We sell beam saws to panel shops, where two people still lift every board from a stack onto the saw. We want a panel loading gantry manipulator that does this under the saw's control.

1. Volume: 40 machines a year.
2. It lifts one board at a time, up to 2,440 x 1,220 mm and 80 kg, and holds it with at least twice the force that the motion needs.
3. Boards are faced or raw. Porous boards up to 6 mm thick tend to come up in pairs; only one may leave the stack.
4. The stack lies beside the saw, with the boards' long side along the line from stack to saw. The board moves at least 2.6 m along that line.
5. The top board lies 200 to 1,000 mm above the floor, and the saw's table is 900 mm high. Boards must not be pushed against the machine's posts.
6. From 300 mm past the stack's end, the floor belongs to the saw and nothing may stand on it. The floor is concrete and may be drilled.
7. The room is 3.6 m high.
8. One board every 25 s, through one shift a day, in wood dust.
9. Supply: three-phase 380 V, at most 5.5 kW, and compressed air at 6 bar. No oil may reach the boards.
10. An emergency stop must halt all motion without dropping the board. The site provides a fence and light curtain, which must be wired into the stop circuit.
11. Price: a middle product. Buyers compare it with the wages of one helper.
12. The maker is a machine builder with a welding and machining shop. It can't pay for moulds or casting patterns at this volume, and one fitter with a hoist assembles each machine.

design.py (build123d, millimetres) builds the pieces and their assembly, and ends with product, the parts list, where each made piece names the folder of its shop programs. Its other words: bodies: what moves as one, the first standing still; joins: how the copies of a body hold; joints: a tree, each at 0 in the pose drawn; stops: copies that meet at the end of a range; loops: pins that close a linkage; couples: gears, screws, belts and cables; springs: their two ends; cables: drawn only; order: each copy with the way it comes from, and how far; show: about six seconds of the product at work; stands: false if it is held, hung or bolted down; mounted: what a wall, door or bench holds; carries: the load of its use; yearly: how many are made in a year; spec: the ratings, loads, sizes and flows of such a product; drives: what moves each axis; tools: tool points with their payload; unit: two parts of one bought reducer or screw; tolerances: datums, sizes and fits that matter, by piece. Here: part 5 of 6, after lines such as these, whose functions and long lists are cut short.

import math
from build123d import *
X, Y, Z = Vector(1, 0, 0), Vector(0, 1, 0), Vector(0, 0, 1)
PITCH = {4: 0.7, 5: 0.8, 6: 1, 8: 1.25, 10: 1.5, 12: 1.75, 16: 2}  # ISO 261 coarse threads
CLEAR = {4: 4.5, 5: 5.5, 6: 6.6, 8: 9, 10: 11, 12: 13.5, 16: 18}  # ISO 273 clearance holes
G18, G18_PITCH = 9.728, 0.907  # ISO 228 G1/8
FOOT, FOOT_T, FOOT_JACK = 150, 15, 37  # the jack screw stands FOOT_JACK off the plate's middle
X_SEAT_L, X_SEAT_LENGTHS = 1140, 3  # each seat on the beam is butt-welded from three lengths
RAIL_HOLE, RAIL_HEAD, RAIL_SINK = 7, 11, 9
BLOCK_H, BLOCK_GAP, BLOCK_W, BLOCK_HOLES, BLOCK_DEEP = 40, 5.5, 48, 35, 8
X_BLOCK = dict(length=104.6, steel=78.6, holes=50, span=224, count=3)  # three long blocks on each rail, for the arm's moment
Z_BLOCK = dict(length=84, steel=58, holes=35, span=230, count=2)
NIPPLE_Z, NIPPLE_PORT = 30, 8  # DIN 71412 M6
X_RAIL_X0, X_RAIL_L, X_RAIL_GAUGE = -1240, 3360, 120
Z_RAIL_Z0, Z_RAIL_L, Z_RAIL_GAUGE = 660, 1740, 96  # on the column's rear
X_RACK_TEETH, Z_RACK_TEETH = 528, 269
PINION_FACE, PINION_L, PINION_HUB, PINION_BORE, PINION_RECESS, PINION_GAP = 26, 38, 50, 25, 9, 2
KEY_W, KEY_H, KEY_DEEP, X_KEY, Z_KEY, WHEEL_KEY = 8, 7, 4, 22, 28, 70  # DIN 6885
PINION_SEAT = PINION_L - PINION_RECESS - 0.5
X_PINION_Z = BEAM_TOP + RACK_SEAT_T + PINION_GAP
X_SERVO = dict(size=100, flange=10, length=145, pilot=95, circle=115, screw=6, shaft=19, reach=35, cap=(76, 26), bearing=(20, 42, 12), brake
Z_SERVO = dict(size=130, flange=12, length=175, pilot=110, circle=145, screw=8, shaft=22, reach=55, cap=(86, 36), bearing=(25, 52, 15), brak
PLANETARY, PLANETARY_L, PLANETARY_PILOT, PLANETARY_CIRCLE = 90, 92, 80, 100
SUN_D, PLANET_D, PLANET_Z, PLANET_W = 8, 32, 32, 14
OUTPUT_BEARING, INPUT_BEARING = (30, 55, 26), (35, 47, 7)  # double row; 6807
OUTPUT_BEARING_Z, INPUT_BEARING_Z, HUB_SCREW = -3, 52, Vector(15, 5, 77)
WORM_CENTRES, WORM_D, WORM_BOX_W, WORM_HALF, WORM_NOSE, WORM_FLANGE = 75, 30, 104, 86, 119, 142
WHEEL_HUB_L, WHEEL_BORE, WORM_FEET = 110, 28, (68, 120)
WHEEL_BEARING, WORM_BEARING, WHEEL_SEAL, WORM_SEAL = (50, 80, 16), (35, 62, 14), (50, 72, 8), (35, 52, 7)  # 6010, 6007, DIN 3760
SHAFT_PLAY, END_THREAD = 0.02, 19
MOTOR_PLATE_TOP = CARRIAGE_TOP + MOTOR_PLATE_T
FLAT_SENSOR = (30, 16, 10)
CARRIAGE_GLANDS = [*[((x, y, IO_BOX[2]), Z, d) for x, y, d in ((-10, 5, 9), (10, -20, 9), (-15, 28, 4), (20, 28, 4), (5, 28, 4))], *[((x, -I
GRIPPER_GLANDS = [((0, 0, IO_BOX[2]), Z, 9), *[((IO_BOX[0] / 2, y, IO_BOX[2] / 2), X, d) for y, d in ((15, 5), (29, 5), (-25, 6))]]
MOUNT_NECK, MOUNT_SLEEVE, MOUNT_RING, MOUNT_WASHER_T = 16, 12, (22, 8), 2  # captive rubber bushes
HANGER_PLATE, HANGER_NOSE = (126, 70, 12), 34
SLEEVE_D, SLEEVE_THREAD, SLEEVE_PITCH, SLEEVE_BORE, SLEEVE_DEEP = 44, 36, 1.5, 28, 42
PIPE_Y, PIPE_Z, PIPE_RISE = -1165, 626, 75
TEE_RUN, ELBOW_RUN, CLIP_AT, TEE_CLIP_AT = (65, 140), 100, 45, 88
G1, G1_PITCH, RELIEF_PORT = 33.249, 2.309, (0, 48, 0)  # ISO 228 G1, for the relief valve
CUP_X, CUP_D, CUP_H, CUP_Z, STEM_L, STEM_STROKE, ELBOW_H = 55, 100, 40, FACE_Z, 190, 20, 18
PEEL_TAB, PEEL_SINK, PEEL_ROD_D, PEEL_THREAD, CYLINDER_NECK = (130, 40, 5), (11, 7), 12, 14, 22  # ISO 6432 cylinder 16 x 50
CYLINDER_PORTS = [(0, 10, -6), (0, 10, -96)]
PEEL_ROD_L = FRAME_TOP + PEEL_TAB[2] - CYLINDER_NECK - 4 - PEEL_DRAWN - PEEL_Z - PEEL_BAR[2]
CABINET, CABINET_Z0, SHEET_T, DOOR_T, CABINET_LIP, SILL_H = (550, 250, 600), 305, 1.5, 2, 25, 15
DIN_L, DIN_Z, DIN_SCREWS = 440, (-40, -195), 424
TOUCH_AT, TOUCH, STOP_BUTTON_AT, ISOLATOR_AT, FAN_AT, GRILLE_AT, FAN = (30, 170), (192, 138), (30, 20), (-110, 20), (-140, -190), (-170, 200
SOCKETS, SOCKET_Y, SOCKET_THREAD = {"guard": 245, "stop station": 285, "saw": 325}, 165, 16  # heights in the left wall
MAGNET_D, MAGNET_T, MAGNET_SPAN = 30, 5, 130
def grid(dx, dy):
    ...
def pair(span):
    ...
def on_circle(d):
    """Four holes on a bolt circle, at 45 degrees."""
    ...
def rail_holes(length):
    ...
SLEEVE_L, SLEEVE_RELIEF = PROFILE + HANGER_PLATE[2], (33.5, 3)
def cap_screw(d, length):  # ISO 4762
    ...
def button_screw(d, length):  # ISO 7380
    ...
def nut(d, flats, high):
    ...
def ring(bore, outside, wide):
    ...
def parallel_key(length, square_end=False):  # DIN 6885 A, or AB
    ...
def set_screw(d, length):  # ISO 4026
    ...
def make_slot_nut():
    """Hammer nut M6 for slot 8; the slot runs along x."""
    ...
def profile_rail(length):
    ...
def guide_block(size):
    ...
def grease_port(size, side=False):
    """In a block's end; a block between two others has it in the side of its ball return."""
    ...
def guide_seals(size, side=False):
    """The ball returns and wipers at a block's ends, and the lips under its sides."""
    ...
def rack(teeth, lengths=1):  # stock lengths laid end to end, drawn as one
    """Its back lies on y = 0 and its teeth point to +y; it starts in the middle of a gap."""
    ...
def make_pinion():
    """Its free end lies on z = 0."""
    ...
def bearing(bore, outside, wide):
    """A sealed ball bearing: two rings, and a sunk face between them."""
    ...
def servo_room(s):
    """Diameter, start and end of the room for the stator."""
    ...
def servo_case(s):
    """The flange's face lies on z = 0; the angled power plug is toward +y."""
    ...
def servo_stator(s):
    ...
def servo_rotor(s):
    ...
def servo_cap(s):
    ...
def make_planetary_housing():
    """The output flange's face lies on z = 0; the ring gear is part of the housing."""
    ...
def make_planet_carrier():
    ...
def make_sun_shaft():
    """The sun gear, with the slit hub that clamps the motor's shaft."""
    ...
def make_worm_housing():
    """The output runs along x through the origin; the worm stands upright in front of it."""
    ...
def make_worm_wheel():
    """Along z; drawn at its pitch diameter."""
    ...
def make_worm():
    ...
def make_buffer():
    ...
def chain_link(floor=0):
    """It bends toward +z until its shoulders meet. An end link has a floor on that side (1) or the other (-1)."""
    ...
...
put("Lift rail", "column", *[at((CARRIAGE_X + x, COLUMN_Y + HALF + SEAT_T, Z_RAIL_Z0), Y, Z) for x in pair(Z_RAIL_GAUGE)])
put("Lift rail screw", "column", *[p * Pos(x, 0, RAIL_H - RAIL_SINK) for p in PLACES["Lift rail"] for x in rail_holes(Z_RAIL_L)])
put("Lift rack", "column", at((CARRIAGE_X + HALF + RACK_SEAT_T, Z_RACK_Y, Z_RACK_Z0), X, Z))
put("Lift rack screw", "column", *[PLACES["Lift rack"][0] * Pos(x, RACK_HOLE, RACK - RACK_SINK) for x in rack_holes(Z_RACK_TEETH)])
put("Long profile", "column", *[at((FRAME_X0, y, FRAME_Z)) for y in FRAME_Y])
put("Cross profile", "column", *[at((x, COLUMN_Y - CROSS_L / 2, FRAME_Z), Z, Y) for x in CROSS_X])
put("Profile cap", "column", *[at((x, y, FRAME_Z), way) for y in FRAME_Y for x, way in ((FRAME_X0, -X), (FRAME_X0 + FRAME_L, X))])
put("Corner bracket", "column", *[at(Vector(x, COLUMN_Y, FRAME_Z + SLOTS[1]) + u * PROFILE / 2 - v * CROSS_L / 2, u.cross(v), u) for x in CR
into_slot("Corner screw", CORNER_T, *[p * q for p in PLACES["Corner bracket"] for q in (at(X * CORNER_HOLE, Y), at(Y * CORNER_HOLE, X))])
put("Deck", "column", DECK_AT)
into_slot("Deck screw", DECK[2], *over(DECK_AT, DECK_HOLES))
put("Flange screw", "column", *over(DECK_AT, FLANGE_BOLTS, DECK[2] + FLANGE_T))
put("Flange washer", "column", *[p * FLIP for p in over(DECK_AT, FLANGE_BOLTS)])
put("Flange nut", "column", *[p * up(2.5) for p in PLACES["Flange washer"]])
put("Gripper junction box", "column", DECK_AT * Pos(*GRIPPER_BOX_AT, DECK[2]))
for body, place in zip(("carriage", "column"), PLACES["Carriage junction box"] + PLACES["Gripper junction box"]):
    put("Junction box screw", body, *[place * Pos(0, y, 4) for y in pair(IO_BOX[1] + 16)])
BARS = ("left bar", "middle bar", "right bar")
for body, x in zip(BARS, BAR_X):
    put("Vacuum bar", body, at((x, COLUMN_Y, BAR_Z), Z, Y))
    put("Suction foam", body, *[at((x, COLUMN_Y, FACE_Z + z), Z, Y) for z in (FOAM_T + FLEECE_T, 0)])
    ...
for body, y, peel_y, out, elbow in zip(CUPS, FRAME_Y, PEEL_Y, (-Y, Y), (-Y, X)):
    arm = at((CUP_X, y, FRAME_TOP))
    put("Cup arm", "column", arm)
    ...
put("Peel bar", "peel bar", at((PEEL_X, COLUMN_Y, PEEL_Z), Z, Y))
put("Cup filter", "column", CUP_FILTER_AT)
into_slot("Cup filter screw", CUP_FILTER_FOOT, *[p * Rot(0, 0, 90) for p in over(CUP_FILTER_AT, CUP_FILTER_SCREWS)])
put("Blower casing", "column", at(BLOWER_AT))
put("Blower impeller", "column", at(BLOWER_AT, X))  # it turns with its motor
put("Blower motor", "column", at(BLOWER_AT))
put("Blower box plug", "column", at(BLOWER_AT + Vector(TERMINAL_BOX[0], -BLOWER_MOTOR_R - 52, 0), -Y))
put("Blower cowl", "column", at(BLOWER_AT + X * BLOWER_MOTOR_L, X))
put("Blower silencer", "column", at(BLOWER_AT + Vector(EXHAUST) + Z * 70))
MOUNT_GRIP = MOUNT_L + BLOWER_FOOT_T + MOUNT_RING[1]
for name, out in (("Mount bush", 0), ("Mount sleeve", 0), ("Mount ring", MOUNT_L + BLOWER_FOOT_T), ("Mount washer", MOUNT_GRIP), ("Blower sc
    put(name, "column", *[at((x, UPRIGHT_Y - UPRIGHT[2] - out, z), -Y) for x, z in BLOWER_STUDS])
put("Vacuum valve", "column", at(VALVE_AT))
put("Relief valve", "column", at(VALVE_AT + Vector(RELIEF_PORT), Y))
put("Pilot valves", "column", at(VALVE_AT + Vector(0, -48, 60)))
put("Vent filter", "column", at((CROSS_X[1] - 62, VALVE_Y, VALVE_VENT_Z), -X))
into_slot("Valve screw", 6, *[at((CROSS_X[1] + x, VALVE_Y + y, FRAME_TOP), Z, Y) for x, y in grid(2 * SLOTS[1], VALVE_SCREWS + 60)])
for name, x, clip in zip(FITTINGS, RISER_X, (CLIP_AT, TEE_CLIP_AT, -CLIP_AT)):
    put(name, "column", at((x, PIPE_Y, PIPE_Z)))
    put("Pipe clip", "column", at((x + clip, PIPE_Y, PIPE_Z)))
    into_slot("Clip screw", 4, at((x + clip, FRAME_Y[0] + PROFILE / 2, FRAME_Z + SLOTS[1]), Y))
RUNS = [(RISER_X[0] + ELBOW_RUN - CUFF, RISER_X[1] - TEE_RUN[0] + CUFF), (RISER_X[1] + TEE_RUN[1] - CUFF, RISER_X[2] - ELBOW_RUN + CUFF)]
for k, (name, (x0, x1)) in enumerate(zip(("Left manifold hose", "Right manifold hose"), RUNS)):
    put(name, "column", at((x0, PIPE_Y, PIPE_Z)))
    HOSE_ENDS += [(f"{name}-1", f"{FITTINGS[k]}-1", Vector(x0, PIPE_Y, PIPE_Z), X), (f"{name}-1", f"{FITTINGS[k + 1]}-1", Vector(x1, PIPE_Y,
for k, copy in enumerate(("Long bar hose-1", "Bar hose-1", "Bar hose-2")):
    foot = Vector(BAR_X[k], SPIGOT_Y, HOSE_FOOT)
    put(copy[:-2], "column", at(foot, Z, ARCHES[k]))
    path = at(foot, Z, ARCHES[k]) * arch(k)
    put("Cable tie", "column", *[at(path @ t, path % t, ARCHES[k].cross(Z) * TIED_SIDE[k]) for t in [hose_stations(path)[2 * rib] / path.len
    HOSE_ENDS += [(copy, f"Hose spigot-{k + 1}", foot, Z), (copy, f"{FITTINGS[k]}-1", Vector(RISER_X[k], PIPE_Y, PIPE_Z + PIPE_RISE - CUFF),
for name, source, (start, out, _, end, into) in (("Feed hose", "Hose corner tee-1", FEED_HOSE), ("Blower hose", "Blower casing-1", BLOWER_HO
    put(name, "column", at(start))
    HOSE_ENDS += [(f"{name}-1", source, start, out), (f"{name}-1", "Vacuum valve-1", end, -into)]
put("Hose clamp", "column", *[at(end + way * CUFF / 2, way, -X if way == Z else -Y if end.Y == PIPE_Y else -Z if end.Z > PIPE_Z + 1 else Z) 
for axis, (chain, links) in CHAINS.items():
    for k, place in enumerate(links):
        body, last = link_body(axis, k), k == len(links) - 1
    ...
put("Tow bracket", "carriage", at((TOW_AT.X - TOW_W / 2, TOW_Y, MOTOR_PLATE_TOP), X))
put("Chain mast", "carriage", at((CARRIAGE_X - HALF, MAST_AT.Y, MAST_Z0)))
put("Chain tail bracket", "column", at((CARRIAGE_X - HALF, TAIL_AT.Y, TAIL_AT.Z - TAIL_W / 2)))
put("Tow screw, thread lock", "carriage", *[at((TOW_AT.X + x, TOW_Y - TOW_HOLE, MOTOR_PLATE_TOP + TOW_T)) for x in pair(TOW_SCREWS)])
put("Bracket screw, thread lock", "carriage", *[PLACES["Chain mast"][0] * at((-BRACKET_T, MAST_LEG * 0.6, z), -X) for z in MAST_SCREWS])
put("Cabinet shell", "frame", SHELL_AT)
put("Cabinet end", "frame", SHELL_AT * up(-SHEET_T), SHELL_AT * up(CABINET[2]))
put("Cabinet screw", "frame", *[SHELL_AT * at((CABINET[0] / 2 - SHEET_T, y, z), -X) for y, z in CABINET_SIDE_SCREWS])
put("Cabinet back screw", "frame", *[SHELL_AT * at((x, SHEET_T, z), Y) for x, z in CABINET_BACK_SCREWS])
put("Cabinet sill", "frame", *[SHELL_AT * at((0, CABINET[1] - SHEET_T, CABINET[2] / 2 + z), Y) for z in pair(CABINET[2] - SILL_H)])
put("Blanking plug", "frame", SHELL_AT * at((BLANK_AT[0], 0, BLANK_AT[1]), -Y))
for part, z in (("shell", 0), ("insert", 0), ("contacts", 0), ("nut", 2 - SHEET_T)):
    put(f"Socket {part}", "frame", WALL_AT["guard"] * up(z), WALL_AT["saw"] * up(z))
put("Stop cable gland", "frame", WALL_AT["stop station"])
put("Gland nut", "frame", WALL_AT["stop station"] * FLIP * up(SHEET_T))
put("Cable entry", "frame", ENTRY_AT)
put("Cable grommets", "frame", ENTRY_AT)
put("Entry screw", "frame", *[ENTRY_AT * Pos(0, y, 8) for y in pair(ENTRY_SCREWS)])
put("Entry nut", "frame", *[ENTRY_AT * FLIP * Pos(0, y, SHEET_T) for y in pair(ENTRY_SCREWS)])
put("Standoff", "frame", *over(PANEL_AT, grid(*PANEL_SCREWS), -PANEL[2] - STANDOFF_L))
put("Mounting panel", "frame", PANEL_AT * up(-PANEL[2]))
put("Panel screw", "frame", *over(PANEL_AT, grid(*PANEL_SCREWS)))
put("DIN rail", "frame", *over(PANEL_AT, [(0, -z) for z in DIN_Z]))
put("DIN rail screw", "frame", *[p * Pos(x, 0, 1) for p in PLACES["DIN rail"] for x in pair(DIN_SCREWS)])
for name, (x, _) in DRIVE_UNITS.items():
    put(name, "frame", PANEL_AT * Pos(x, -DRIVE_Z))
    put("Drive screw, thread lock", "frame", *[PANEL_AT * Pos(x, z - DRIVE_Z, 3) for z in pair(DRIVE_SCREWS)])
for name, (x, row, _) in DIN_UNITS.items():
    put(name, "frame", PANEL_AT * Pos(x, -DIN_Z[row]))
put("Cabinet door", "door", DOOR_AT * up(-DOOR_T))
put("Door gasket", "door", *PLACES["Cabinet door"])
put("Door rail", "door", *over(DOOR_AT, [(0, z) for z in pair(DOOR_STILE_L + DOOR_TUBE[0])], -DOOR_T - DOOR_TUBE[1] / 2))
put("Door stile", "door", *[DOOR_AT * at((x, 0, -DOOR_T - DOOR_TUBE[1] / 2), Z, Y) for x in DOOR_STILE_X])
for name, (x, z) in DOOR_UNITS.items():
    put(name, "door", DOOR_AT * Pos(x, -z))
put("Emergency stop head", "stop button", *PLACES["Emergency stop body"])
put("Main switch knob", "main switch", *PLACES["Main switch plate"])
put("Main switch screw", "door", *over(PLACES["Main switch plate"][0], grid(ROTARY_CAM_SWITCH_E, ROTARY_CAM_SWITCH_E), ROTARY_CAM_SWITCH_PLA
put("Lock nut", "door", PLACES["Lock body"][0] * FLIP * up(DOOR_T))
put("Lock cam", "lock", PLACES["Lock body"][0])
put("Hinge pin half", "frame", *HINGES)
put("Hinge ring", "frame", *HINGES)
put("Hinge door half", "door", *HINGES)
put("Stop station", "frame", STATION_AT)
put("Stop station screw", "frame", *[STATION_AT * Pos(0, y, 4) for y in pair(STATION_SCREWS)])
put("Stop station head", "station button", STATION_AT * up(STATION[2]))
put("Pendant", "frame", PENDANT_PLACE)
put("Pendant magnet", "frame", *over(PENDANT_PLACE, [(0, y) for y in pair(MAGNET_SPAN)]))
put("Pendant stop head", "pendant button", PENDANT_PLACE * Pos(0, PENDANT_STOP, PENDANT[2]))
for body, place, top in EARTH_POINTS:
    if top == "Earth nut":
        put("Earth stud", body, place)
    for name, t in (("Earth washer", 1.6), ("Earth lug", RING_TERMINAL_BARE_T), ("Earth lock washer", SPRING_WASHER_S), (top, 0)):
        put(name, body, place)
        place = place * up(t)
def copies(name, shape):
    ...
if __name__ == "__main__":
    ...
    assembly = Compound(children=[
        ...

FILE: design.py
        *copies("DIN rail screw", cap_screw(5, 8)),  # DIN rail screw
        *copies("Lift switch screw", button_screw(4, 12)),  # Lift switch screw
        *copies("Cabinet back screw", button_screw(4, 8)),  # Cabinet back screw
        *copies("Stop station screw", button_screw(4, 10)),  # Stop station screw
        *copies("Slot nut", make_slot_nut()),  # Slot nut
        *copies("Lift pinion key", parallel_key(Z_KEY, square_end=True)),  # Lift pinion key
        *copies("Travel pinion key", parallel_key(X_KEY)),  # Travel pinion key
        *copies("Wheel key", parallel_key(WHEEL_KEY)),  # Wheel key
        *copies("Travel rail", profile_rail(X_RAIL_L)),  # Travel rail
        *copies("Travel block", guide_block(X_BLOCK)),  # Travel block
        *copies("Travel block seals", guide_seals(X_BLOCK)),  # Travel block seals
        *copies("Middle block seals", guide_seals(X_BLOCK, side=True)),  # Middle block seals
        *copies("Travel rack", rack(X_RACK_TEETH, X_SEAT_LENGTHS)),  # Travel rack
        *copies("Travel pinion", make_pinion()),  # Travel pinion
        *copies("Lift rail", profile_rail(Z_RAIL_L)),  # Lift rail
        *copies("Lift block", guide_block(Z_BLOCK)),  # Lift block
        *copies("Lift block seals", guide_seals(Z_BLOCK)),  # Lift block seals
        *copies("Lift rack", rack(Z_RACK_TEETH)),  # Lift rack
        *copies("Lift pinion", make_pinion()),  # Lift pinion
        *copies("Rail hole plug", ring(0, RAIL_HEAD, 2.5)),  # Rail hole plug
        *copies("Grease nipple", make_grease_nipple_nipple()),  # Grease nipple
        *copies("Angled grease nipple", make_angled_nipple_nipple()),  # Angled grease nipple
        *copies("Travel motor case", servo_case(X_SERVO)),  # Travel motor case
        *copies("Travel motor stator", servo_stator(X_SERVO)),  # Travel motor stator
        *copies("Travel motor rotor", servo_rotor(X_SERVO)),  # Travel motor rotor
        *copies("Travel motor bearing", bearing(*X_SERVO["bearing"])),  # Travel motor bearing
        *copies("Travel motor encoder", ring(9.2, 46, 18)),  # Travel motor encoder
        *copies("Travel motor cap", servo_cap(X_SERVO)),  # Travel motor cap
        *copies("Travel motor brake", ring(30, servo_room(X_SERVO)[0], X_SERVO["brake"] - 1)),  # Travel motor brake
        *copies("Lift motor case", servo_case(Z_SERVO)),  # Lift motor case
        *copies("Lift motor stator", servo_stator(Z_SERVO)),  # Lift motor stator
        *copies("Lift motor rotor", servo_rotor(Z_SERVO)),  # Lift motor rotor
        *copies("Lift motor bearing", bearing(*Z_SERVO["bearing"])),  # Lift motor bearing
        *copies("Lift motor encoder", ring(9.2, 46, 18)),  # Lift motor encoder
        *copies("Lift motor cap", servo_cap(Z_SERVO)),  # Lift motor cap
        *copies("Lift motor brake", ring(30, servo_room(Z_SERVO)[0], Z_SERVO["brake"] - 1)),  # Lift motor brake
        *copies("Planetary housing", make_planetary_housing()),  # Planetary housing
        *copies("Planetary output bearing", bearing(*OUTPUT_BEARING)),  # Planetary output bearing
        *copies("Planetary input bearing", bearing(*INPUT_BEARING)),  # Planetary input bearing
        *copies("Planet carrier", make_planet_carrier()),  # Planet carrier
        *copies("Planet", ring(10, PLANET_D - 0.4, PLANET_W - 0.3)),  # Planet
        *copies("Sun shaft", make_sun_shaft()),  # Sun shaft
        *copies("Worm reducer housing", make_worm_housing()),  # Worm reducer housing
        *copies("Wheel bearing", bearing(*WHEEL_BEARING)),  # Wheel bearing
        *copies("Worm bearing", bearing(*WORM_BEARING)),  # Worm bearing
        *copies("Wheel seal", shaft_seal(*WHEEL_SEAL)),  # Wheel seal
        *copies("Worm seal", shaft_seal(*WORM_SEAL)),  # Worm seal
        *copies("Worm wheel", make_worm_wheel()),  # Worm wheel
        *copies("Worm", make_worm()),  # Worm
        *copies("Buffer", make_buffer()),  # Buffer
        *copies("Drag chain link", chain_link()),  # Drag chain link
        *copies("Drag chain anchor", chain_link(-1)),  # Drag chain anchor
        *copies("Drag chain tow end", chain_link(1)),  # Drag chain tow end
        *copies("Drag chain pins", make_chain_pins()),  # Drag chain pins
        *copies("Arm duct", make_arm_duct()),  # Arm duct
        *copies("Arm duct lid", make_arm_duct_lid()),  # Arm duct lid
        *copies("Carriage junction box", field_box(CARRIAGE_GLANDS)),  # Carriage junction box
        *copies("Gripper junction box", field_box(GRIPPER_GLANDS)),  # Gripper junction box
        *copies("Travel limit switch", ring(0, 12, 62)),  # Travel limit switch

        *copies("Lift limit switch", make_flat_sensor()),  # Lift limit switch
        *copies("Sheet sensor", make_sheet_sensor()),  # Sheet sensor
        *copies("Sheet sensor nut", nut(18, 24, 4)),  # Sheet sensor nut
        *copies("Air regulator", make_air_regulator()),  # Air regulator
        *copies("Air shut-off valve", make_air_valve()),  # Air shut-off valve
        *copies("Profile cap", make_profile_cap()),  # Profile cap
        *copies("Corner bracket", make_corner_bracket()),  # Corner bracket
        *copies("Blow-off fitting", push_in_fitting(G18, 6)),  # Blow-off fitting
        *copies("Gauge fitting", push_in_fitting(G18, 6)),  # Gauge fitting
        *copies("Port plug", make_port_plug()),  # Port plug
        *copies("Vacuum gauge", make_vacuum_gauge()),  # Vacuum gauge
        *copies("Hanger rod", make_hanger_rod()),  # Hanger rod
        *copies("Sleeve set screw", set_screw(5, 16)),  # Sleeve set screw
        *copies("Stem sleeve", make_stem_sleeve()),  # Stem sleeve
        *copies("Stem", make_stem()),  # Stem
        *copies("Suction cup", make_suction_cup()),  # Suction cup
        *copies("Cup filter", make_cup_filter()),  # Cup filter
        *copies("Blower casing", make_blower_casing()),  # Blower casing
        *copies("Blower impeller", make_blower_impeller()),  # Blower impeller
        *copies("Blower motor", make_blower_motor()),  # Blower motor
        *copies("Blower box plug", make_blower_box_plug()),  # Blower box plug
        *copies("Blower cowl", make_blower_cowl()),  # Blower cowl
        *copies("Blower silencer", can(76, 160, 46, 65)),  # Blower silencer
        *copies("Mount bush", make_mount_bush()),  # Mount bush
        *copies("Mount ring", ring(MOUNT_SLEEVE, *MOUNT_RING)),  # Mount ring
        *copies("Mount sleeve", ring(CLEAR[8], MOUNT_SLEEVE, MOUNT_GRIP)),  # Mount sleeve
        *copies("Mount washer", ring(CLEAR[8], MOUNT_RING[0], MOUNT_WASHER_T)),  # Mount washer
        *copies("Relief valve", make_relief_valve()),  # Relief valve
        *copies("Vacuum valve", make_vacuum_valve()),  # Vacuum valve
        *copies("Pilot valves", make_pilot_valves()),  # Pilot valves
        *copies("Vent filter", can(70, 120, 38, 55)),  # Vent filter
        *copies("Hose elbow", pipe_fitting((X, ELBOW_RUN), (Z, PIPE_RISE))),  # Hose elbow
        *copies("Hose tee", pipe_fitting((-X, TEE_RUN[0]), (X, TEE_RUN[1]), (Z, PIPE_RISE))),  # Hose tee
        *copies("Hose corner tee", pipe_fitting((-X, ELBOW_RUN), (Y, PIPE_RISE), (Z, PIPE_RISE))),  # Hose corner tee
        *copies("Pipe clip", make_pipe_clip()),  # Pipe clip
        *copies("Hose clamp", make_hose_clamp()),  # Hose clamp
        *copies("Cable tie", make_cable_tie()),  # Cable tie
        *copies("Left manifold hose", straight_hose(RUNS[0][1] - RUNS[0][0])),  # Left manifold hose
        *copies("Right manifold hose", straight_hose(RUNS[1][1] - RUNS[1][0])),  # Right manifold hose
        *copies("Long bar hose", hose(arch(0))),  # Long bar hose
        *copies("Bar hose", hose(arch(1))),  # Bar hose
        *copies("Feed hose", free_hose(*FEED_HOSE)),  # Feed hose
        *copies("Blower hose", free_hose(*BLOWER_HOSE)),  # Blower hose
        *copies("Blanking plug", make_blanking_plug()),  # Blanking plug
        *copies("Socket shell", make_circular_connector_shell()),  # Socket shell
        *copies("Stop cable gland", make_cable_gland()),  # Stop cable gland
        *copies("Socket insert", make_circular_connector_insert()),  # Socket insert
        *copies("Socket contacts", make_circular_connector_contacts()),  # Socket contacts
        *copies("Socket nut", make_circular_connector_nut()),  # Socket nut
        *copies("Gland nut", nut(SOCKET_THREAD, 20, 3)),  # Gland nut
        *copies("Cable entry", make_cable_entry()),  # Cable entry
        *copies("Cable grommets", make_cable_grommets()),  # Cable grommets
        *copies("DIN rail", make_din_rail()),  # DIN rail
        *copies("Travel servo drive", drive_unit("Travel servo drive")),  # Travel servo drive
        *copies("Lift servo drive", drive_unit("Lift servo drive")),  # Lift servo drive
        *copies("Braking resistor", drive_unit("Braking resistor")),  # Braking resistor
        *copies("Circuit breaker", din_unit("Circuit breaker")),  # Circuit breaker
        *copies("Power supply", din_unit("Power supply")),  # Power supply
        *copies("PLC", din_unit("PLC")),  # PLC
        *copies("Safety relay", din_unit("Safety relay")),  # Safety relay
        *copies("Brake relay", din_unit("Brake relay")),  # Brake relay
        *copies("Blower starter", din_unit("Blower starter")),  # Blower starter
        *copies("Terminal strip", din_unit("Terminal strip")),  # Terminal strip
        *copies("Mains terminals", din_unit("Mains terminals")),  # Mains terminals
        *copies("Drive contactor", din_unit("Drive contactor")),  # Drive contactor
        *copies("Travel breaker", din_unit("Travel breaker")),  # Travel breaker
        *copies("Lift breaker", din_unit("Lift breaker")),  # Lift breaker
        *copies("Supply breaker", din_unit("Supply breaker")),  # Supply breaker
        *copies("Blower breaker", din_unit("Blower breaker")),  # Blower breaker
        *copies("Control fuses", din_unit("Control fuses")),  # Control fuses
        *copies("Travel brake relay", din_unit("Travel brake relay")),  # Travel brake relay
        *copies("Touch panel", door_insert(*TOUCH, 32)),  # Touch panel
        *copies("Filter fan", door_insert(FAN, FAN, 45, 7)),  # Filter fan
        *copies("Outlet grille", door_insert(FAN, FAN, 20, 7)),  # Outlet grille
        *copies("Lock nut", nut(22, 27, 5)),  # Lock nut
        *copies("Lock body", make_lock_body()),  # Lock body
        *copies("Lock cam", make_lock_cam()),  # Lock cam
        *copies("Peel cylinder", make_air_cylinder_round_body()),  # Peel cylinder
        *copies("Peel piston", make_air_cylinder_round_rod()),  # Peel piston
        *copies("Cylinder fitting", push_in_fitting(5, 4)),  # Cylinder fitting
        *copies("Stem elbow", make_stem_elbow()),  # Stem elbow
        *copies("Emergency stop body", make_emergency_stop_body()),  # Emergency stop body
        *copies("Emergency stop head", make_emergency_stop_head()),  # Emergency stop head
        *copies("Emergency stop nut", make_emergency_stop_nut()),  # Emergency stop nut
        *copies("Emergency stop contacts", make_emergency_stop_contacts()),  # Emergency stop contacts
        *copies("Stop station", make_stop_station()),  # Stop station
        *copies("Stop station head", make_emergency_stop_head()),  # Stop station head
        *copies("Pendant", make_pendant()),  # Pendant
        *copies("Pendant magnet", make_magnet()),  # Pendant magnet
        *copies("Pendant stop head", make_emergency_stop_head()),  # Pendant stop head
        *copies("Main switch plate", make_rotary_cam_switch_plate()),  # Main switch plate
        *copies("Main switch body", make_rotary_cam_switch_body()),  # Main switch body
        *copies("Main switch knob", make_rotary_cam_switch_knob()),  # Main switch knob
        *copies("Main switch screw", button_screw(4, 12)),  # Main switch screw
        *copies("Door gasket", make_door_gasket()),  # Door gasket
        *copies("Earth stud", make_weld_stud_stud()),  # Earth stud
        *copies("Earth washer", ring(8.4, 16, 1.6)),  # Earth washer
        *copies("Earth lug", make_ring_terminal_bare_lug()),  # Earth lug
        *copies("Earth lock washer", make_spring_washer_washer()),  # Earth lock washer
        *copies("Earth nut", nut(6, 10, 5.2)),  # Earth nut
        *copies("Hinge pin half", make_weld_on_hinge_lower_half()),  # Hinge pin half
        *copies("Hinge door half", make_weld_on_hinge_upper_half()),  # Hinge door half
        *copies("Hinge ring", make_weld_on_hinge_ring()),  # Hinge ring
    ])


# ================================================================ product
STEEL, SHEET_STEEL, ALUMINIUM, EXTRUSION = "mild steel S235", "steel DC01", "aluminium 6061-T6", "aluminium 6063-T6"
PAINT, SILVER, BLUE, DARK_BLUE = "#dcdddd paint", "#a8aaac paint", "#0b76a8 paint", "#0a4466 paint"
X_GUIDE = f"profile rail and carriage 25, long, {X_RAIL_L} long, 32.7 kN"
Z_GUIDE = f"profile rail and carriage 25, standard, {Z_RAIL_L} long, 26.5 kN"
X_RACK_SET = "rack and pinion set, module 2, 32 teeth, hardened and ground, 3318 long"
Z_RACK_SET = "rack and pinion set, module 2, 32 teeth, hardened and ground, 1690 long"
X_MOTOR = "AC servo motor 100 flange, 380 V 1 kW, 3.2 N m, 3000 rpm, rotor 3.8 kg cm2, 17-bit absolute encoder, 24 V brake 5 N m"
Z_MOTOR = "AC servo motor 130 flange, 380 V 2 kW, 6.4 N m, 3000 rpm, 17-bit absolute encoder, 24 V brake 10 N m"
X_REDUCER = "planetary reducer 90, ratio 10:1, 60 N m"
Z_REDUCER = "worm reducer 75, ratio 20:1, 150 N m"
BLOWER = "two-stage side-channel blower 380 V 2.2 kW, 150 m3/h, -33 kPa"
VALVE = "vacuum changeover valve 3/2, 45 mm, bistable, with 24 V solenoid pilots and vacuum switch"
DRAG_CHAIN = "drag chain 35 x 75, R100"
PLUNGER = "spring plunger for a vacuum cup, M20 x 1.5, stroke 20"
CYLINDER = "round air cylinder 16 x 50, magnetic piston, 121 N at 6 bar"
HINGE = "weld-on bullet hinge 12 x 60, 30 kg a pair"
STOP_BUTTON = "emergency stop button 22 mm, 40 mm head, twist release, 2 NC"
STOP_STATION = "emergency stop station 68 x 68, 40 mm head, twist release, 2 NC, 24 V"
HAND_PENDANT = "hand pendant 24 V 3 W with screen, keys, emergency stop 2 NC and 10 m lead"
PANEL_SOCKET = "circular connector M12 A, 8 pins, panel, front mount, 30 V, 2 A"
MAIN_SWITCH = "rotary cam switch 32 A, 2 positions 0-1, 3-pole, plate 64 x 64, padlockable"
HOSE = "corrugated suction hose 45 mm"
MOUNT = "captive two-part anti-vibration bush 30 x 20 with sleeve, M8"
GLAND_PLATE = "cable gland plate, 11 grommets with strain relief"


def made(folder, material=STEEL, finish=PAINT, **more):
    return {"folder": folder, "material": material, "finish": finish, **more}


def unit(name, material, finish, grams, tapped=None, **more):
    return {"bought": name, "material": material, "finish": finish, "grams": grams, **({"threads": tapped} if tapped else {}), **more}


def threads(d, points, run, pitch=None, male=False):
    return [{"male": male, "d": d, "pitch": pitch or PITCH[d], "from": list(Vector(p)), "to": list(Vector(p) + run)} for p in points]


def block_threads(guide):
    return threads(6, [(x, y, BLOCK_H) for x, y in grid(guide["holes"], BLOCK_HOLES)], Z * -BLOCK_DEEP)


def nipple_thread(guide, side=False):
    port = grease_port(guide, side)
    return threads(6, [port.position], port.z_axis.direction * -NIPPLE_PORT)


WORM_THREADS = threads(8, [(x, y, -WORM_HALF) for x, y in grid(*WORM_FEET)], Z * 16) + threads(8, [(x, y - WORM_CENTRES, WORM_FLANGE) for x, y in on_circle(Z_SERVO["circle"])], Z * -16)
SWITCH_SCREWS = [(x, y, -DOOR_T) for x, y in grid(ROTARY_CAM_SWITCH_E, ROTARY_CAM_SWITCH_E)]

PIECES = {
    "Foot plate": made("foot_plate", threads=threads(16, [(0, 0, 0)], Z * FOOT_T)),
    "Base rail": made("base_rail"),
    "Leg": made("leg"),
    "Leg cap": made("leg_cap"),
    "Base rail cap": made("base_rail_cap"),
    "Left post": made("left_post"),
    "Right post": made("right_post"),
    "Middle rail": made("middle_rail"),
    "Stack stop": made("stack_stop"),
    "Stack stop cap": made("stack_stop_cap"),
    "Stop spacer": made("stop_spacer"),
    "Stop spacer cap": made("stop_spacer_cap"),
    "Cabinet rail": made("cabinet_rail"),
    "Cabinet rail cap": made("cabinet_rail_cap"),
    "Cable riser": made("cable_riser"),
    "Post cap": made("post_cap"),
    "Beam": made("beam"),
    "Beam pad": made("beam_pad"),
    "End plate": made("end_plate"),
    "Travel rail seat": made("travel_rail_seat"),
    "Travel rack seat": made("travel_rack_seat"),
    "Switch flag": made("switch_flag"),
    "Slow-down flag": made("slow_down_flag"),
    "Stop pad": made("stop_pad"),
    "Stop block": made("stop_block"),
    "Carriage plate": made("carriage_plate"),
    "Arm flange": made("arm_flange"),
    "Arm": made("arm"),
    "Lift plate": made("lift_plate"),
    "Rib": made("rib"),
    "Striker": made("striker"),
    "Reducer shelf": made("reducer_shelf"),
    "Shelf gusset": made("shelf_gusset"),
    "Motor plate": made("motor_plate"),
    "Sensor bar": made("sensor_bar"),
    "Column": made("column"),
    "Column cap": made("column_cap"),
    "Column flange": made("column_flange"),
    "Blower upright": made("blower_upright"),
    "Lift rail seat": made("lift_rail_seat"),
    "Lift rack seat": made("lift_rack_seat"),
    "Tow bracket": made("tow_bracket"),
    "Chain tail bracket": made("chain_tail_bracket"),
    "Chain mast": made("chain_mast", STEEL, "dark grey paint"),
    "Chain tray": made("chain_tray", SHEET_STEEL, PAINT),
    "Cabinet shell": made("cabinet_shell", SHEET_STEEL, PAINT),
    "Cabinet end": made("cabinet_end", SHEET_STEEL, PAINT),
    "Cabinet sill": made("cabinet_sill", SHEET_STEEL, PAINT),
    "Cabinet door": made("cabinet_door", SHEET_STEEL, PAINT),
    "Door rail": made("door_rail"),
    "Door stile": made("door_stile"),
    "Mounting panel": made("mounting_panel", ALUMINIUM, "aluminium"),
    "Lift shaft": made("lift_shaft", "alloy steel 42CrMo4", "blackened steel"),
    "Shaft end disc": made("shaft_end_disc", STEEL, "zinc steel"),
    "Deck": made("deck", ALUMINIUM, "aluminium"),
    "Long profile": made("long_profile", EXTRUSION, "aluminium"),
    "Cross profile": made("cross_profile", EXTRUSION, "aluminium"),
    "Vacuum bar": made("vacuum_bar", EXTRUSION, "aluminium"),
    "Suction foam": made("suction_foam", "foam", "black rubber"),
    "Fleece frame": made("fleece_frame", "foam", "black rubber"),
    "Filter fleece": made("filter_fleece", "felt", "black rubber"),
    "Bar gasket": made("bar_gasket", "rubber EPDM", "black rubber"),
    "Spigot gasket": made("spigot_gasket", "rubber EPDM", "black rubber"),
    "Bar cap": made("bar_cap", ALUMINIUM, DARK_BLUE),
    "Hose spigot": made("hose_spigot", ALUMINIUM, "aluminium"),
    "Hanger shoe": made("hanger_shoe", ALUMINIUM, BLUE),
    "Hanger plate": made("hanger_plate", ALUMINIUM, BLUE, threads=threads(SLEEVE_THREAD, [(0, 0, 0)], Z * HANGER_PLATE[2], SLEEVE_PITCH)),
    "Hanger sleeve": made("hanger_sleeve", ALUMINIUM, BLUE, threads=threads(SLEEVE_THREAD, [(0, 0, SLEEVE_L)], Z * (SLEEVE_RELIEF[1] - HANGER_PLATE[2]), SLEEVE_PITCH, male=True)),
    "Hanger bush": made("hanger_bush", "phosphor bronze", "bronze"),
    "Hanger spring": made("hanger_spring", "spring steel", "blackened steel"),
    "Cup arm": made("cup_arm", STEEL, "zinc steel"),
    "Sensor tab": made("sensor_tab", STEEL, "zinc steel"),
    "Cylinder tab": made("cylinder_tab", STEEL, "zinc steel"),
    "Peel rod": made("peel_rod", ALUMINIUM, "aluminium", threads=threads(6, [(0, 0, 0)], Z * PEEL_THREAD) + threads(6, [(0, 0, PEEL_ROD_L)], Z * -PEEL_THREAD)),
    "Peel bar": made("peel_bar", EXTRUSION, "dark grey paint"),
    "Jack screw": {"bought": "ISO4017 M16x90", "finish": "blackened steel"},
    "Jack nut": {"bought": "ISO4032 M16", "finish": "blackened steel"},
    "Beam dowel": {"bought": "ISO2338 12x30"},
    "Arm dowel": {"bought": "ISO2338 12x30"},
    "Motor plate dowel": {"bought": "ISO2338 8x30"},
    "Beam washer": {"bought": "ISO7089 M16"},
    "Motor plate washer": {"bought": "ISO7089 M8"},
    "Worm reducer washer": {"bought": "ISO7089 M8"},
    "Flange washer": {"bought": "ISO7089 M12"},
    "Flange nut": {"bought": "ISO7040 M12"},
    "Mesh stop nut": {"bought": "ISO4032 M8"},
    "Travel switch nut": {"bought": "ISO4035 M12x1"},
    "Stem nut": {"bought": "ISO4035 M20x1.5"},
    "Cylinder nut": {"bought": "ISO4035 M16x1.5"},
    "Peel rod nut": {"bought": "ISO4035 M6"},
    "Chain nut": {"bought": "ISO7040 M6"},
    "Entry nut": {"bought": "ISO7040 M6"},
    "Standoff": {"bought": "STANDOFF M6x8"},
    "Beam screw": {"bought": "ISO4762 M16x35"},
    "Flange screw": {"bought": "ISO4762 M12x50"},
    "Arm screw": {"bought": "ISO4762 M12x35"},
    "Mesh stop screw": {"bought": "ISO4017 M8x55"},
    "Blower screw, thread lock": {"bought": "ISO4762 M8x45"},
    "Stop screw": {"bought": "ISO4762 M8x35"},
    "Motor plate screw": {"bought": "ISO4762 M8x30"},
    "Worm reducer screw": {"bought": "ISO4762 M8x30"},
    "Lift motor screw": {"bought": "ISO4762 M8x25"},
    "Shaft end screw, thread lock": {"bought": "ISO7380 M8x20"},
    "Travel block screw": {"bought": "ISO4762 M6x16"},
    "Lift block screw": {"bought": "ISO4762 M6x25"},
    "Planetary screw": {"bought": "ISO4762 M6x25"},
    "Travel rail screw": {"bought": "ISO4762 M6x20"},
    "Travel rack screw": {"bought": "ISO4762 M6x20"},
    "Lift rail screw": {"bought": "ISO4762 M6x20"},
    "Lift rack screw": {"bought": "ISO4762 M6x20"},
    "Deck screw": {"bought": "ISO4762 M6x20"},
    "Hanger screw": {"bought": "ISO4762 M6x20"},
    "Peel bar screw": {"bought": "ISO4762 M6x20"},
    "Chain screw": {"bought": "ISO4762 M6x20"},
    "Entry screw": {"bought": "ISO4762 M6x20"},
    "Sensor bar screw": {"bought": "ISO4762 M6x16"},
    "Cup arm screw": {"bought": "ISO4762 M6x16"},
    "Tow screw, thread lock": {"bought": "ISO4762 M6x16"},
    "Valve screw": {"bought": "ISO4762 M6x14"},
    "Air unit screw": {"bought": "ISO4762 M6x12"},
    "Tray screw": {"bought": "ISO4762 M6x12"},
    "Corner screw": {"bought": "ISO4762 M6x12"},
    "Junction box screw": {"bought": "ISO4762 M6x12"},
    "Gauge screw": {"bought": "ISO4762 M6x12"},
    "Tab screw, thread lock": {"bought": "ISO4762 M6x12"},
    "Clip screw": {"bought": "ISO4762 M6x12"},
    "Cup filter screw": {"bought": "ISO4762 M6x12"},
    "Bracket screw, thread lock": {"bought": "ISO4762 M6x12"},
    "Panel screw": {"bought": "ISO4762 M6x12"},
    "Cabinet screw": {"bought": "ISO4762 M6x12"},
    "Duct screw": {"bought": "ISO4762 M6x12"},
    "Earth screw": {"bought": "ISO4762 M6x12"},
    "Bar cap screw": {"bought": "ISO4762 M5x25"},
    "Travel motor screw": {"bought": "ISO4762 M6x20"},
    "Shoe screw, thread sealant": {"bought": "ISO4762 M5x16"},
    "Spigot screw, thread sealant": {"bought": "ISO4762 M5x16"},
    "Hub screw": {"bought": "ISO4762 M5x16"},
    "Drive screw, thread lock": {"bought": "ISO4762 M5x10"},
    "DIN rail screw": {"bought": "ISO4762 M5x8"},
    "Lift switch screw": {"bought": "ISO7380 M4x12"},
    "Cabinet back screw": {"bought": "ISO7380 M4x8"},
    "Stop station screw": {"bought": "ISO7380 M4x10"},
    "Slot nut": unit("hammer nut for profile 30, slot 8, M6, steel", "mild steel", "zinc steel", 3.2, threads(6, [(0, 0, 1.6)], Z * -5.8)),
    "Lift pinion key": unit("parallel key DIN6885 AB 8 x 7 x 28", "steel C45", "steel", 12),
    "Travel pinion key": unit("parallel key DIN6885 A 8 x 7 x 22", "steel C45", "steel", 9),
    "Wheel key": unit("parallel key DIN6885 A 8 x 7 x 70", "steel C45", "steel", 30),
    "Travel rail": unit(X_GUIDE, "bearing steel", "ground steel", 10790),
    "Travel block": unit(X_GUIDE, "bearing steel", "ground steel", 650, block_threads(X_BLOCK)),
    "Travel block seals": unit(X_GUIDE, "acetal (POM)", "#123c2c plastic", 40, nipple_thread(X_BLOCK)),
    "Middle block seals": unit(X_GUIDE, "acetal (POM)", "#123c2c plastic", 40, nipple_thread(X_BLOCK, side=True)),
    "Travel rack": unit(X_RACK_SET, "steel C45", "blackened steel", 13200),
    "Travel pinion": unit(X_RACK_SET, "case-hardening steel 16MnCr5", "blackened steel", 630),
    "Lift rail": unit(Z_GUIDE, "bearing steel", "ground steel", 5590),
    "Lift block": unit(Z_GUIDE, "bearing steel", "ground steel", 470, block_threads(Z_BLOCK)),
    "Lift block seals": unit(Z_GUIDE, "acetal (POM)", "#123c2c plastic", 40, nipple_thread(Z_BLOCK)),
    "Lift rack": unit(Z_RACK_SET, "steel C45", "blackened steel", 6700),
    "Lift pinion": unit(Z_RACK_SET, "case-hardening steel 16MnCr5", "blackened steel", 630),
    "Rail hole plug": unit("hole plug C6 for a size 25 guideway", "acetal (POM)", "#2e9e5b plastic", 0.3),
    "Grease nipple": unit("grease nipple M6, DIN 71412 A, straight", "zinc steel", "zinc steel", 3.1, threads(6, [(0, 0, 0)], Z * -GREASE_NIPPLE_DEEP, male=True)),
    "Angled grease nipple": unit("grease nipple M6, DIN 71412 C, 90 degrees", "zinc steel", "zinc steel", 8.3, threads(6, [(0, 0, 0)], Z * -GREASE_NIPPLE_DEEP, male=True)),
    "Travel motor case": unit(X_MOTOR, "aluminium", "black paint", 1500),
    "Travel motor stator": unit(X_MOTOR, "electrical steel", "copper", 1900),
    "Travel motor rotor": unit(X_MOTOR, "steel", "steel", 1350),
    "Travel motor bearing": unit(X_MOTOR, "bearing steel", "steel", 70),
    "Travel motor encoder": unit(X_MOTOR, "PBT-GF30", "green plastic", 60),
    "Travel motor cap": unit(X_MOTOR, "aluminium", "dark grey paint", 90),
    "Travel motor brake": unit(X_MOTOR, "steel", "blackened steel", 650),
    "Lift motor case": unit(Z_MOTOR, "aluminium", "black paint", 2900),
    "Lift motor stator": unit(Z_MOTOR, "electrical steel", "copper", 4400),
    "Lift motor rotor": unit(Z_MOTOR, "steel", "steel", 2700),
    "Lift motor bearing": unit(Z_MOTOR, "bearing steel", "steel", 130),
    "Lift motor encoder": unit(Z_MOTOR, "PBT-GF30", "green plastic", 80),
    "Lift motor cap": unit(Z_MOTOR, "aluminium", "dark grey paint", 140),
    "Lift motor brake": unit(Z_MOTOR, "steel", "blackened steel", 1500),
    "Planetary housing": unit(X_REDUCER, "steel", "aluminium", 2100, threads(6, on_circle(PLANETARY_CIRCLE), Z * 10) + threads(X_SERVO["screw"], [(x, y, PLANETARY_L) for x, y in on_circle(X_SERVO["circle"])], Z * -14)),
    "Planetary output bearing": unit(X_REDUCER, "bearing steel", "steel", 230),
    "Planetary input bearing": unit(X_REDUCER, "bearing steel", "steel", 30),
    "Planet carrier": unit(X_REDUCER, "alloy steel 42CrMo4", "steel", 470, threads(8, [(0, 0, X_PINION_Z + PINION_L - PINION_SEAT - MOTOR_PLATE_TOP)], Z * END_THREAD)),
    "Planet": unit(X_REDUCER, "steel", "steel", 75),
    "Sun shaft": unit(X_REDUCER, "steel", "steel", 230, threads(5, [HUB_SCREW - Y * 6], Y * -14)),
    "Worm reducer housing": unit(Z_REDUCER, "aluminium", "aluminium", 4300, WORM_THREADS),
    "Wheel bearing": unit(Z_REDUCER, "bearing steel", "steel", 260),
    "Worm bearing": unit(Z_REDUCER, "bearing steel", "steel", 150),
    "Wheel seal": unit(Z_REDUCER, "rubber NBR", "black rubber", 37),
    "Worm seal": unit(Z_REDUCER, "rubber NBR", "black rubber", 18),
    "Worm wheel": unit(Z_REDUCER, "phosphor bronze", "bronze", 2800),
    "Worm": unit(Z_REDUCER, "case-hardening steel 16MnCr5", "ground steel", 1200),
    "Buffer": unit("polyurethane buffer 44 x 22, stud M8", "polyurethane", "#e8641b plastic", 50, threads(8, [(0, 0, 0)], Z * -13, male=True)),
    "Drag chain link": unit(DRAG_CHAIN, "PA6-GF30", "black plastic", 80),
    "Drag chain anchor": unit(DRAG_CHAIN, "PA6-GF30", "black plastic", 70),
    "Drag chain tow end": unit(DRAG_CHAIN, "PA6-GF30", "black plastic", 70),
    "Drag chain pins": unit(DRAG_CHAIN, "acetal (POM)", "#e8dc28 plastic", 5),
    "Arm duct": unit("cable trunking 84 x 34", "PVC", "#a9abad plastic", 170),
    "Arm duct lid": unit("cable trunking 84 x 34", "PVC", "#a9abad plastic", 110),
    "Carriage junction box": unit("field terminal box 24 V, IP67, with 8 cable glands", "PBT-GF30", "#a9abad plastic", 220),
    "Gripper junction box": unit("field I/O box 24 V, IP67, with 4 cable glands", "PBT-GF30", "#a9abad plastic", 220),
    "Travel limit switch": unit("inductive proximity switch M12, 24 V, 4 mm", "brass", "nickel", 35, threads(12, [(0, 0, 0)], Z * 62, 1, male=True)),
    "Lift limit switch": unit("flat inductive proximity switch, 24 V, 5 mm, with brass inserts M4", "PBT-GF30", "black plastic", 15, threads(4, [(x, 0, 0) for x in pair(FLAT_SENSOR[1])], Z * 8)),
    "Sheet sensor": unit("diffuse photoelectric sensor M18, 24 V", "brass", "nickel", 75, threads(18, [(0, 0, 0)], Z * 88, 1, male=True)),
    "Sheet sensor nut": unit("panel nut M18 x 1", "brass", "nickel", 8, threads(18, [(0, 0, 0)], Z * 4, 1)),
    "Air regulator": unit("air filter, regulator and mist separator G1/4, 10 bar", "aluminium", "aluminium", 700),
    "Air shut-off valve": unit("pneumatic solenoid shut-off valve 3/2, G1/4, 24 V DC", "aluminium", "aluminium", 450),
    "Profile cap": unit("end cap for profile 60 x 60", "PA6", "black plastic", 14),
    "Corner bracket": unit("corner bracket 40 x 40 x 28 for slot 8", "aluminium", "aluminium", 38),
    "Blow-off fitting": unit("push-in fitting G1/8, 6 mm tube, straight, 10 bar", "brass", "nickel", 12, threads(G18, [(0, 0, 0)], Z * -6, G18_PITCH, male=True)),
    "Gauge fitting": unit("push-in fitting G1/8, 6 mm tube, straight, 10 bar", "brass", "nickel", 12, threads(G18, [(0, 0, 0)], Z * -6, G18_PITCH, male=True)),
    "Port plug": unit("screw plug G1/8 DIN 908", "steel", "zinc steel", 7, threads(G18, [(0, 0, 0)], Z * -8, G18_PITCH, male=True)),
    "Vacuum gauge": unit("vacuum gauge 50 mm, -1 to 0 bar, with bracket", "steel", "black paint", 120),
    "Hanger rod": unit("shoulder screw ISO7379 12 x 60, M10, with thread lock patch", "steel", "blackened steel", 75, threads(10, [(0, 0, 0)], Z * -16, male=True)),
    "Sleeve set screw": {"bought": "ISO4026 M5x16"},
    "Stem sleeve": unit(PLUNGER, "brass", "nickel", 170, threads(20, [(0, 0, 0)], Z * (STEM_SLEEVE[1] + 2), 1.5, male=True)),
    "Stem": unit(PLUNGER, "steel", "blackened steel", 280, threads(13.16, [(0, 0, 0)], Z * 11, 1.337) + threads(G18, [(0, 0, STEM_L)], Z * -9, G18_PITCH)),
    "Suction cup": unit("domed vacuum suction cup 100 mm, NBR, G1/4 male", "nitrile rubber", "black rubber", 140, threads(13.16, [(0, 0, CUP_H)], Z * 9, 1.337, male=True)),
    "Cup filter": unit("vacuum cup filter, 10 um, with three 8 mm push-in ports", "aluminium", "aluminium", 190),
    "Blower casing": unit(BLOWER, "aluminium", SILVER, 9500),
    "Blower impeller": unit(BLOWER, "aluminium", "aluminium", 2300),
    "Blower motor": unit(BLOWER, "aluminium", SILVER, 14000),
    "Blower box plug": unit(BLOWER, "rubber", "black rubber", 2),
    "Blower cowl": unit(BLOWER, "steel", SILVER, 500),
    "Blower silencer": unit(BLOWER, "stainless steel", "chrome", 700),
    "Mount bush": unit(MOUNT, "rubber", "black rubber", 15),
    "Mount ring": unit(MOUNT, "rubber", "black rubber", 3),
    "Mount sleeve": unit(MOUNT, "steel", "zinc steel", 13),
    "Mount washer": unit(MOUNT, "steel", "zinc steel", 5),
    "Relief valve": unit("vacuum relief valve G1, set to -28 kPa, with 10 um intake filter", "aluminium", "aluminium", 300, threads(G1, [(0, 0, 0)], Z * -14, G1_PITCH, male=True)),
    "Vacuum valve": unit(VALVE, "aluminium", "aluminium", 2600, threads(G1, [RELIEF_PORT], Y * -15, G1_PITCH)),
    "Pilot valves": unit(VALVE, "aluminium", "black plastic", 450),
    "Vent filter": unit(VALVE, "steel", SILVER, 400),
    "Hose elbow": unit("hose elbow 45 mm", "aluminium", "aluminium", 450),
    "Hose tee": unit("hose tee 45 mm", "aluminium", "aluminium", 650),
    "Hose corner tee": unit("hose corner tee 45 mm with a tube port", "aluminium", "aluminium", 590),
    "Pipe clip": unit("pipe clip 45 mm with tab", "steel", "zinc steel", 90),
    "Hose clamp": unit("worm-drive hose clip DIN 3017, 40 to 60", "stainless steel", "stainless steel", 25),
    "Cable tie": unit("cable tie 4.8 x 250", "PA6", "black plastic", 1.6, flexible=True),
    "Left manifold hose": unit(f"{HOSE}, left manifold hose", "TPU", "#a4a6a8 plastic", 250, flexible=True),
    "Right manifold hose": unit(f"{HOSE}, right manifold hose", "TPU", "#a4a6a8 plastic", 165, flexible=True),
    "Long bar hose": unit(f"{HOSE}, long bar hose", "TPU", "#a4a6a8 plastic", 390, flexible=True),
    "Bar hose": unit(f"{HOSE}, bar hose", "TPU", "#a4a6a8 plastic", 340, flexible=True),
    "Feed hose": unit(f"{HOSE}, feed hose", "TPU", "#a4a6a8 plastic", 310, flexible=True),
    "Blower hose": unit(f"{HOSE}, blower hose", "TPU", "#a4a6a8 plastic", 650, flexible=True),
    "Blanking plug": unit("hole plug 16 mm", "rubber", "black rubber", 2),
    "Socket shell": unit(PANEL_SOCKET, "brass, nickel plated", "nickel", 18, threads(SOCKET_THREAD, [(0, 0, 0)], Z * -CIRCULAR_CONNECTOR_TAIL, 1.5, male=True)),
    "Stop cable gland": unit("cable gland M16 x 1.5, for 4 to 8 mm", "PA6", "grey plastic", 7, threads(SOCKET_THREAD, [(0, 0, 0)], Z * -8, 1.5, male=True)),
    "Socket insert": unit(PANEL_SOCKET, "pa66", "black plastic", 2),
    "Socket contacts": unit(PANEL_SOCKET, "brass, gold plated", "gold", 1.13),
    "Socket nut": unit(PANEL_SOCKET, "brass, nickel plated", "nickel", 2.8, threads(SOCKET_THREAD, [(0, 0, CIRCULAR_CONNECTOR_NZ)], Z * CIRCULAR_CONNECTOR_NUTT, 1.5)),
    "Gland nut": unit("panel nut M16 x 1.5", "brass", "nickel", 3, threads(SOCKET_THREAD, [(0, 0, 0)], Z * 3, 1.5)),
    "Cable entry": unit(GLAND_PLATE, "PA6", "black plastic", 30),
    "Cable grommets": unit(GLAND_PLATE, "rubber", "black rubber", 45),
    "DIN rail": unit(f"DIN rail 35 x 7.5, {DIN_L} long", "steel", "zinc steel", 155),
    "Travel servo drive": unit("AC servo drive 380 V 1 kW, 3.5 A, 10.5 A peak, safe torque off, built-in braking resistor 50 W", "aluminium", "dark grey plastic", 1500),
    "Lift servo drive": unit("AC servo drive 380 V 2 kW, 8.4 A, 20 A peak, safe torque off", "aluminium", "dark grey plastic", 2500),
    "Braking resistor": unit("braking resistor 80 ohm 300 W, aluminium case", "aluminium", "aluminium", 600),
    "Circuit breaker": unit("circuit breaker 3-pole 400 V C20", "PC V0", "light grey plastic", 360),
    "Power supply": unit("DIN rail power supply 380 V to 24 V 5 A", "PC V0", "light grey plastic", 600),
    "PLC": unit("PLC 24 V, 16 inputs, 16 outputs, fieldbus", "PC V0", "light grey plastic", 500),
    "Safety relay": unit("safety relay 24 V, 2 channels, stop and guard inputs, direct and delayed outputs", "PC V0", "light grey plastic", 350),
    "Brake relay": unit("brake relay 24 V 6 A with varistor", "PC V0", "light grey plastic", 70),
    "Blower starter": unit("motor starter 380 V 9 A, contactor and overload relay, 24 V coil", "PC V0", "light grey plastic", 520),
    "Terminal strip": unit("terminal strip 24 V, two tiers, 46 ways, with earth terminals", "PC V0", "light grey plastic", 450),
    "Mains terminals": unit("mains terminal block 400 V, 5 ways, 6 mm2, with cover", "PC V0", "light grey plastic", 160),
    "Drive contactor": unit("contactor 3-pole 400 V 25 A, 24 V coil, mirror contact", "PC V0", "light grey plastic", 500),
    "Travel breaker": unit("circuit breaker 3-pole 400 V C6", "PC V0", "light grey plastic", 360),
    "Lift breaker": unit("circuit breaker 3-pole 400 V C13", "PC V0", "light grey plastic", 360),
    "Supply breaker": unit("circuit breaker 2-pole 400 V C3", "PC V0", "light grey plastic", 240),
    "Blower breaker": unit("circuit breaker 3-pole 400 V D10", "PC V0", "light grey plastic", 360),
    "Control fuses": unit("fuse terminals 24 V, 4 ways, fuses 5 x 20, 2 A", "PC V0", "light grey plastic", 90),
    "Travel brake relay": unit("brake relay 24 V 6 A with varistor", "PC V0", "light grey plastic", 70),
    "Touch panel": unit("touch panel 7 inch 24 V 8 W with panel clips", "PC-ABS V0", "dark grey plastic", 600),
    "Filter fan": unit("filter fan 24 V 4 W, 92 mm, clips in", "ABS V0", "light grey plastic", 250),
    "Outlet grille": unit("outlet grille 92 mm, clips in", "ABS V0", "light grey plastic", 70),
    "Lock nut": unit("panel nut M22 x 1.5", "brass", "nickel", 10, threads(22, [(0, 0, 0)], Z * 5, 1.5)),
    "Lock body": unit("quarter-turn cam lock 22 x 20", "zinc", "chrome", 45, threads(22, [(0, 0, 0)], Z * -14, 1.5, male=True)),
    "Lock cam": unit("quarter-turn cam lock 22 x 20", "steel", "zinc steel", 40),
    "Peel cylinder": unit(CYLINDER, "stainless steel 304 and aluminium", "aluminium", 80, threads(16, [(0, 0, 0)], Z * 17, 1.5, male=True) + threads(5, CYLINDER_PORTS, Y * -5)),
    "Peel piston": unit(CYLINDER, "stainless steel", "chrome", 33, threads(6, [(0, 0, CYLINDER_NECK)], Z * 16, male=True)),
    "Cylinder fitting": unit("push-in fitting M5, 4 mm tube", "brass", "nickel", 8, threads(5, [(0, 0, 0)], Z * -4, male=True)),
    "Stem elbow": unit("push-in elbow G1/8, 8 mm tube", "brass", "black plastic", 18, threads(G18, [(0, 0, 0)], Z * -6, G18_PITCH, male=True)),
    "Emergency stop body": unit(STOP_BUTTON, "PA6", "black plastic", 14, threads(22, [(0, 0, -13)], Z * 12.5, 1.5, male=True)),
    "Emergency stop head": unit(STOP_BUTTON, "PA6", "red plastic", 14),
    "Emergency stop nut": unit(STOP_BUTTON, "PA6", "grey plastic", 4, threads(22, [(0, 0, -8)], Z * 6, 1.5)),
    "Emergency stop contacts": unit(STOP_BUTTON, "PA6", "grey plastic", 28),
    "Stop station": unit(STOP_STATION, "PC V0", "yellow plastic", 170),
    "Stop station head": unit(STOP_STATION, "PA6", "red plastic", 14),
    "Pendant": unit(HAND_PENDANT, "PC-ABS V0", "dark grey plastic", 650),
    "Pendant stop head": unit(HAND_PENDANT, "PA6", "red plastic", 14),
    "Pendant magnet": {"bought": f"MAGNET {MAGNET_D}x{MAGNET_T}"},
    "Main switch plate": unit(MAIN_SWITCH, "ABS", "yellow plastic", 20),
    "Main switch body": unit(MAIN_SWITCH, "PA6", "black plastic", 144, threads(4, SWITCH_SCREWS, Z * -12)),
    "Main switch knob": unit(MAIN_SWITCH, "PA6", "red plastic", 16),
    "Main switch screw": {"bought": "ISO7380 M4x12"},
    "Door gasket": unit("self-adhesive EPDM foam strip 10 x 7", "foam", "black rubber", 22),
    "Earth stud": unit("weld stud M6 x 16, ISO 13918 PT, steel 4.8, copper plated", STEEL, "copper plated steel", 3, threads(6, [(0, 0, 2)], Z * (WELD_STUD_L - 2), male=True)),
    "Earth washer": {"bought": "ISO7089 M8"},
    "Earth lug": unit("bare ring terminal 6 mm2, M6", "copper, tinned", "tin", 2.1),
    "Earth lock washer": unit("spring lock washer M6, DIN 7980, square section, 6.1 x 9.9 x 1.6", "zinc steel", "zinc steel", 0.5),
    "Earth nut": {"bought": "ISO4032 M6"},
    "Hinge pin half": unit(HINGE, STEEL, PAINT, 31.8),
    "Hinge door half": unit(HINGE, STEEL, PAINT, 18.6),
    "Hinge ring": unit(HINGE, "brass", "brass", 0.63),
}

def each(name, *numbers):
    """The copies of a piece: all, or those with the given numbers."""
    return [f"{name}-{k}" for k in numbers or range(1, len(PLACES[name]) + 1)]


def parts_of(bought):
    return [copy for name, piece in PIECES.items() if piece.get("bought") == bought for copy in each(name)]


def place_of(copy):
    name, _, number = copy.rpartition("-")
    return PLACES[name][int(number) - 1]


def fleeces(k):
    """The filter fleeces of vacuum bar k."""
    return [copy for copy in each("Filter fleece") if copy in BODIES[BARS[k - 1]]]


def join(how, firsts, seconds):
    """Joins copies in pairs, or all to one."""
    return [[a, b, how] for a, b in zip(firsts, [seconds] * len(firsts) if isinstance(seconds, str) else seconds)]


# The welds are MIG fillets, and the earth studs are shot on with a stud gun. The seats are welded along both edges: stitches inside, and outside
# a full-length flare-bevel weld that fills the 4 mm over the tube's corner. Beam and column are then stress-relieved and pressed straight to 1.5 mm.
JOINS = [
    *join("weld", each("Foot plate"), each("Leg") + 3 * ["Base rail-1"]),
    *join("weld", each("Leg cap") + each("Base rail cap"), each("Leg") + 2 * ["Base rail-1"]),
    *join("weld", each("Leg") + ["Left post-1", "Right post-1"], "Base rail-1"),
    *join("weld", ["Left post-1", "Right post-1", "Stack stop-2"], "Middle rail-1"),
    *join("weld", each("Stack stop"), each("Leg")),
    *join("weld", each("Stack stop cap"), each("Stack stop")),
    *join("weld", each("Stop spacer"), each("Leg")),
    *join("weld", each("Stop spacer"), each("Stack stop")),
    *join("weld", each("Stop spacer cap"), each("Stop spacer")),
    *join("weld", ["Left post-1", "Stack stop-1", "Cabinet rail cap-1"], "Cabinet rail-1"),
    *join("weld", ["Cable riser-1"] + each("Post cap"), ["Left post-1", "Left post-1", "Right post-1"]),
    *join("weld", each("Beam pad") + each("End plate") + each("Stop pad", 1, 2) + each("Travel rail seat") + each("Travel rack seat") + each("Switch flag", 1, 2) + each("Slow-down flag"), "Beam-1"),
    *join("weld", each("Striker", 1, 2), "Carriage plate-1"),
    *join("weld", ["Arm-1"] + each("Rib", *range(1, 9)), "Arm flange-1"),
    *join("weld", each("Rib", *range(1, 9)), "Arm-1"),
    *join("weld", ["Arm-1", "Striker-3", "Reducer shelf-1", "Shelf gusset-1"], "Lift plate-1"),
    *join("weld", ["Shelf gusset-1"], "Reducer shelf-1"),
    *join("weld", ["Column cap-1", "Chain tail bracket-1"] + each("Stop pad", 3, 4) + each("Rib", 9, 10, 11) + each("Lift rail seat") + each("Lift rack seat") + each("Switch flag", 3, 4, 5, 6), "Column-1"),
    *join("weld", ["Column-1", "Blower upright-1"] + each("Rib", *range(9, 14)), "Column flange-1"),
    *join("weld", each("Rib", 12, 13), "Blower upright-1"),
    *join("weld", each("Cabinet end") + each("Hinge pin half"), "Cabinet shell-1"),
    *join("weld", each("Hinge door half") + each("Door rail") + each("Door stile"), "Cabinet door-1"),
    *join("weld", each("Door stile", 1, 1, 2, 2), each("Door rail", 1, 2, 1, 2)),
    *join("weld", each("Cabinet sill"), each("Cabinet end")),
    *join("weld", each("Earth stud"), ["Cabinet door-1", "Cabinet end-1", "Arm-1", "Arm-1", "Column flange-1"]),
    *join("glue", ["Door gasket-1"], "Cabinet door-1"),
    *join("press", each("Beam dowel"), each("Post cap")),
    *join("press", each("Arm dowel") + each("Motor plate dowel"), "Carriage plate-1"),
    *join("press", each("Motor plate dowel"), "Motor plate-1"),
    *join("press", each("Rail hole plug"), [rail for rail in each("Travel rail") for _ in rail_holes(X_RAIL_L)]),  # drawn at their pressed size
    *join("press", each("Hanger bush"), each("Hanger sleeve")),
    *join("press", each("Profile cap"), each("Long profile", 1, 1, 2, 2)),
    *join("glue", each("Socket insert"), each("Socket shell")),  # the sealed sockets come potted
    *join("press", each("Standoff") + each("Blanking plug"), "Cabinet shell-1"),  # the standoffs are clinched, and the plug's lip catches behind the wall
    *join("glue", each("Suction foam", 1, 3, 5), each("Vacuum bar")),  # the foam is self-adhesive, and is peeled off with its frame and fleeces when worn
    *join("glue", each("Suction foam"), each("Fleece frame", 1, 1, 2, 2, 3, 3)),
    *[bond for k in (1, 2, 3) for bond in join("glue", fleeces(k), f"Suction foam-{2 * k}")],
    *join("tie", each("Cable tie"), each("Long bar hose", 1, 1) + each("Bar hose", 1, 1, 2, 2)),
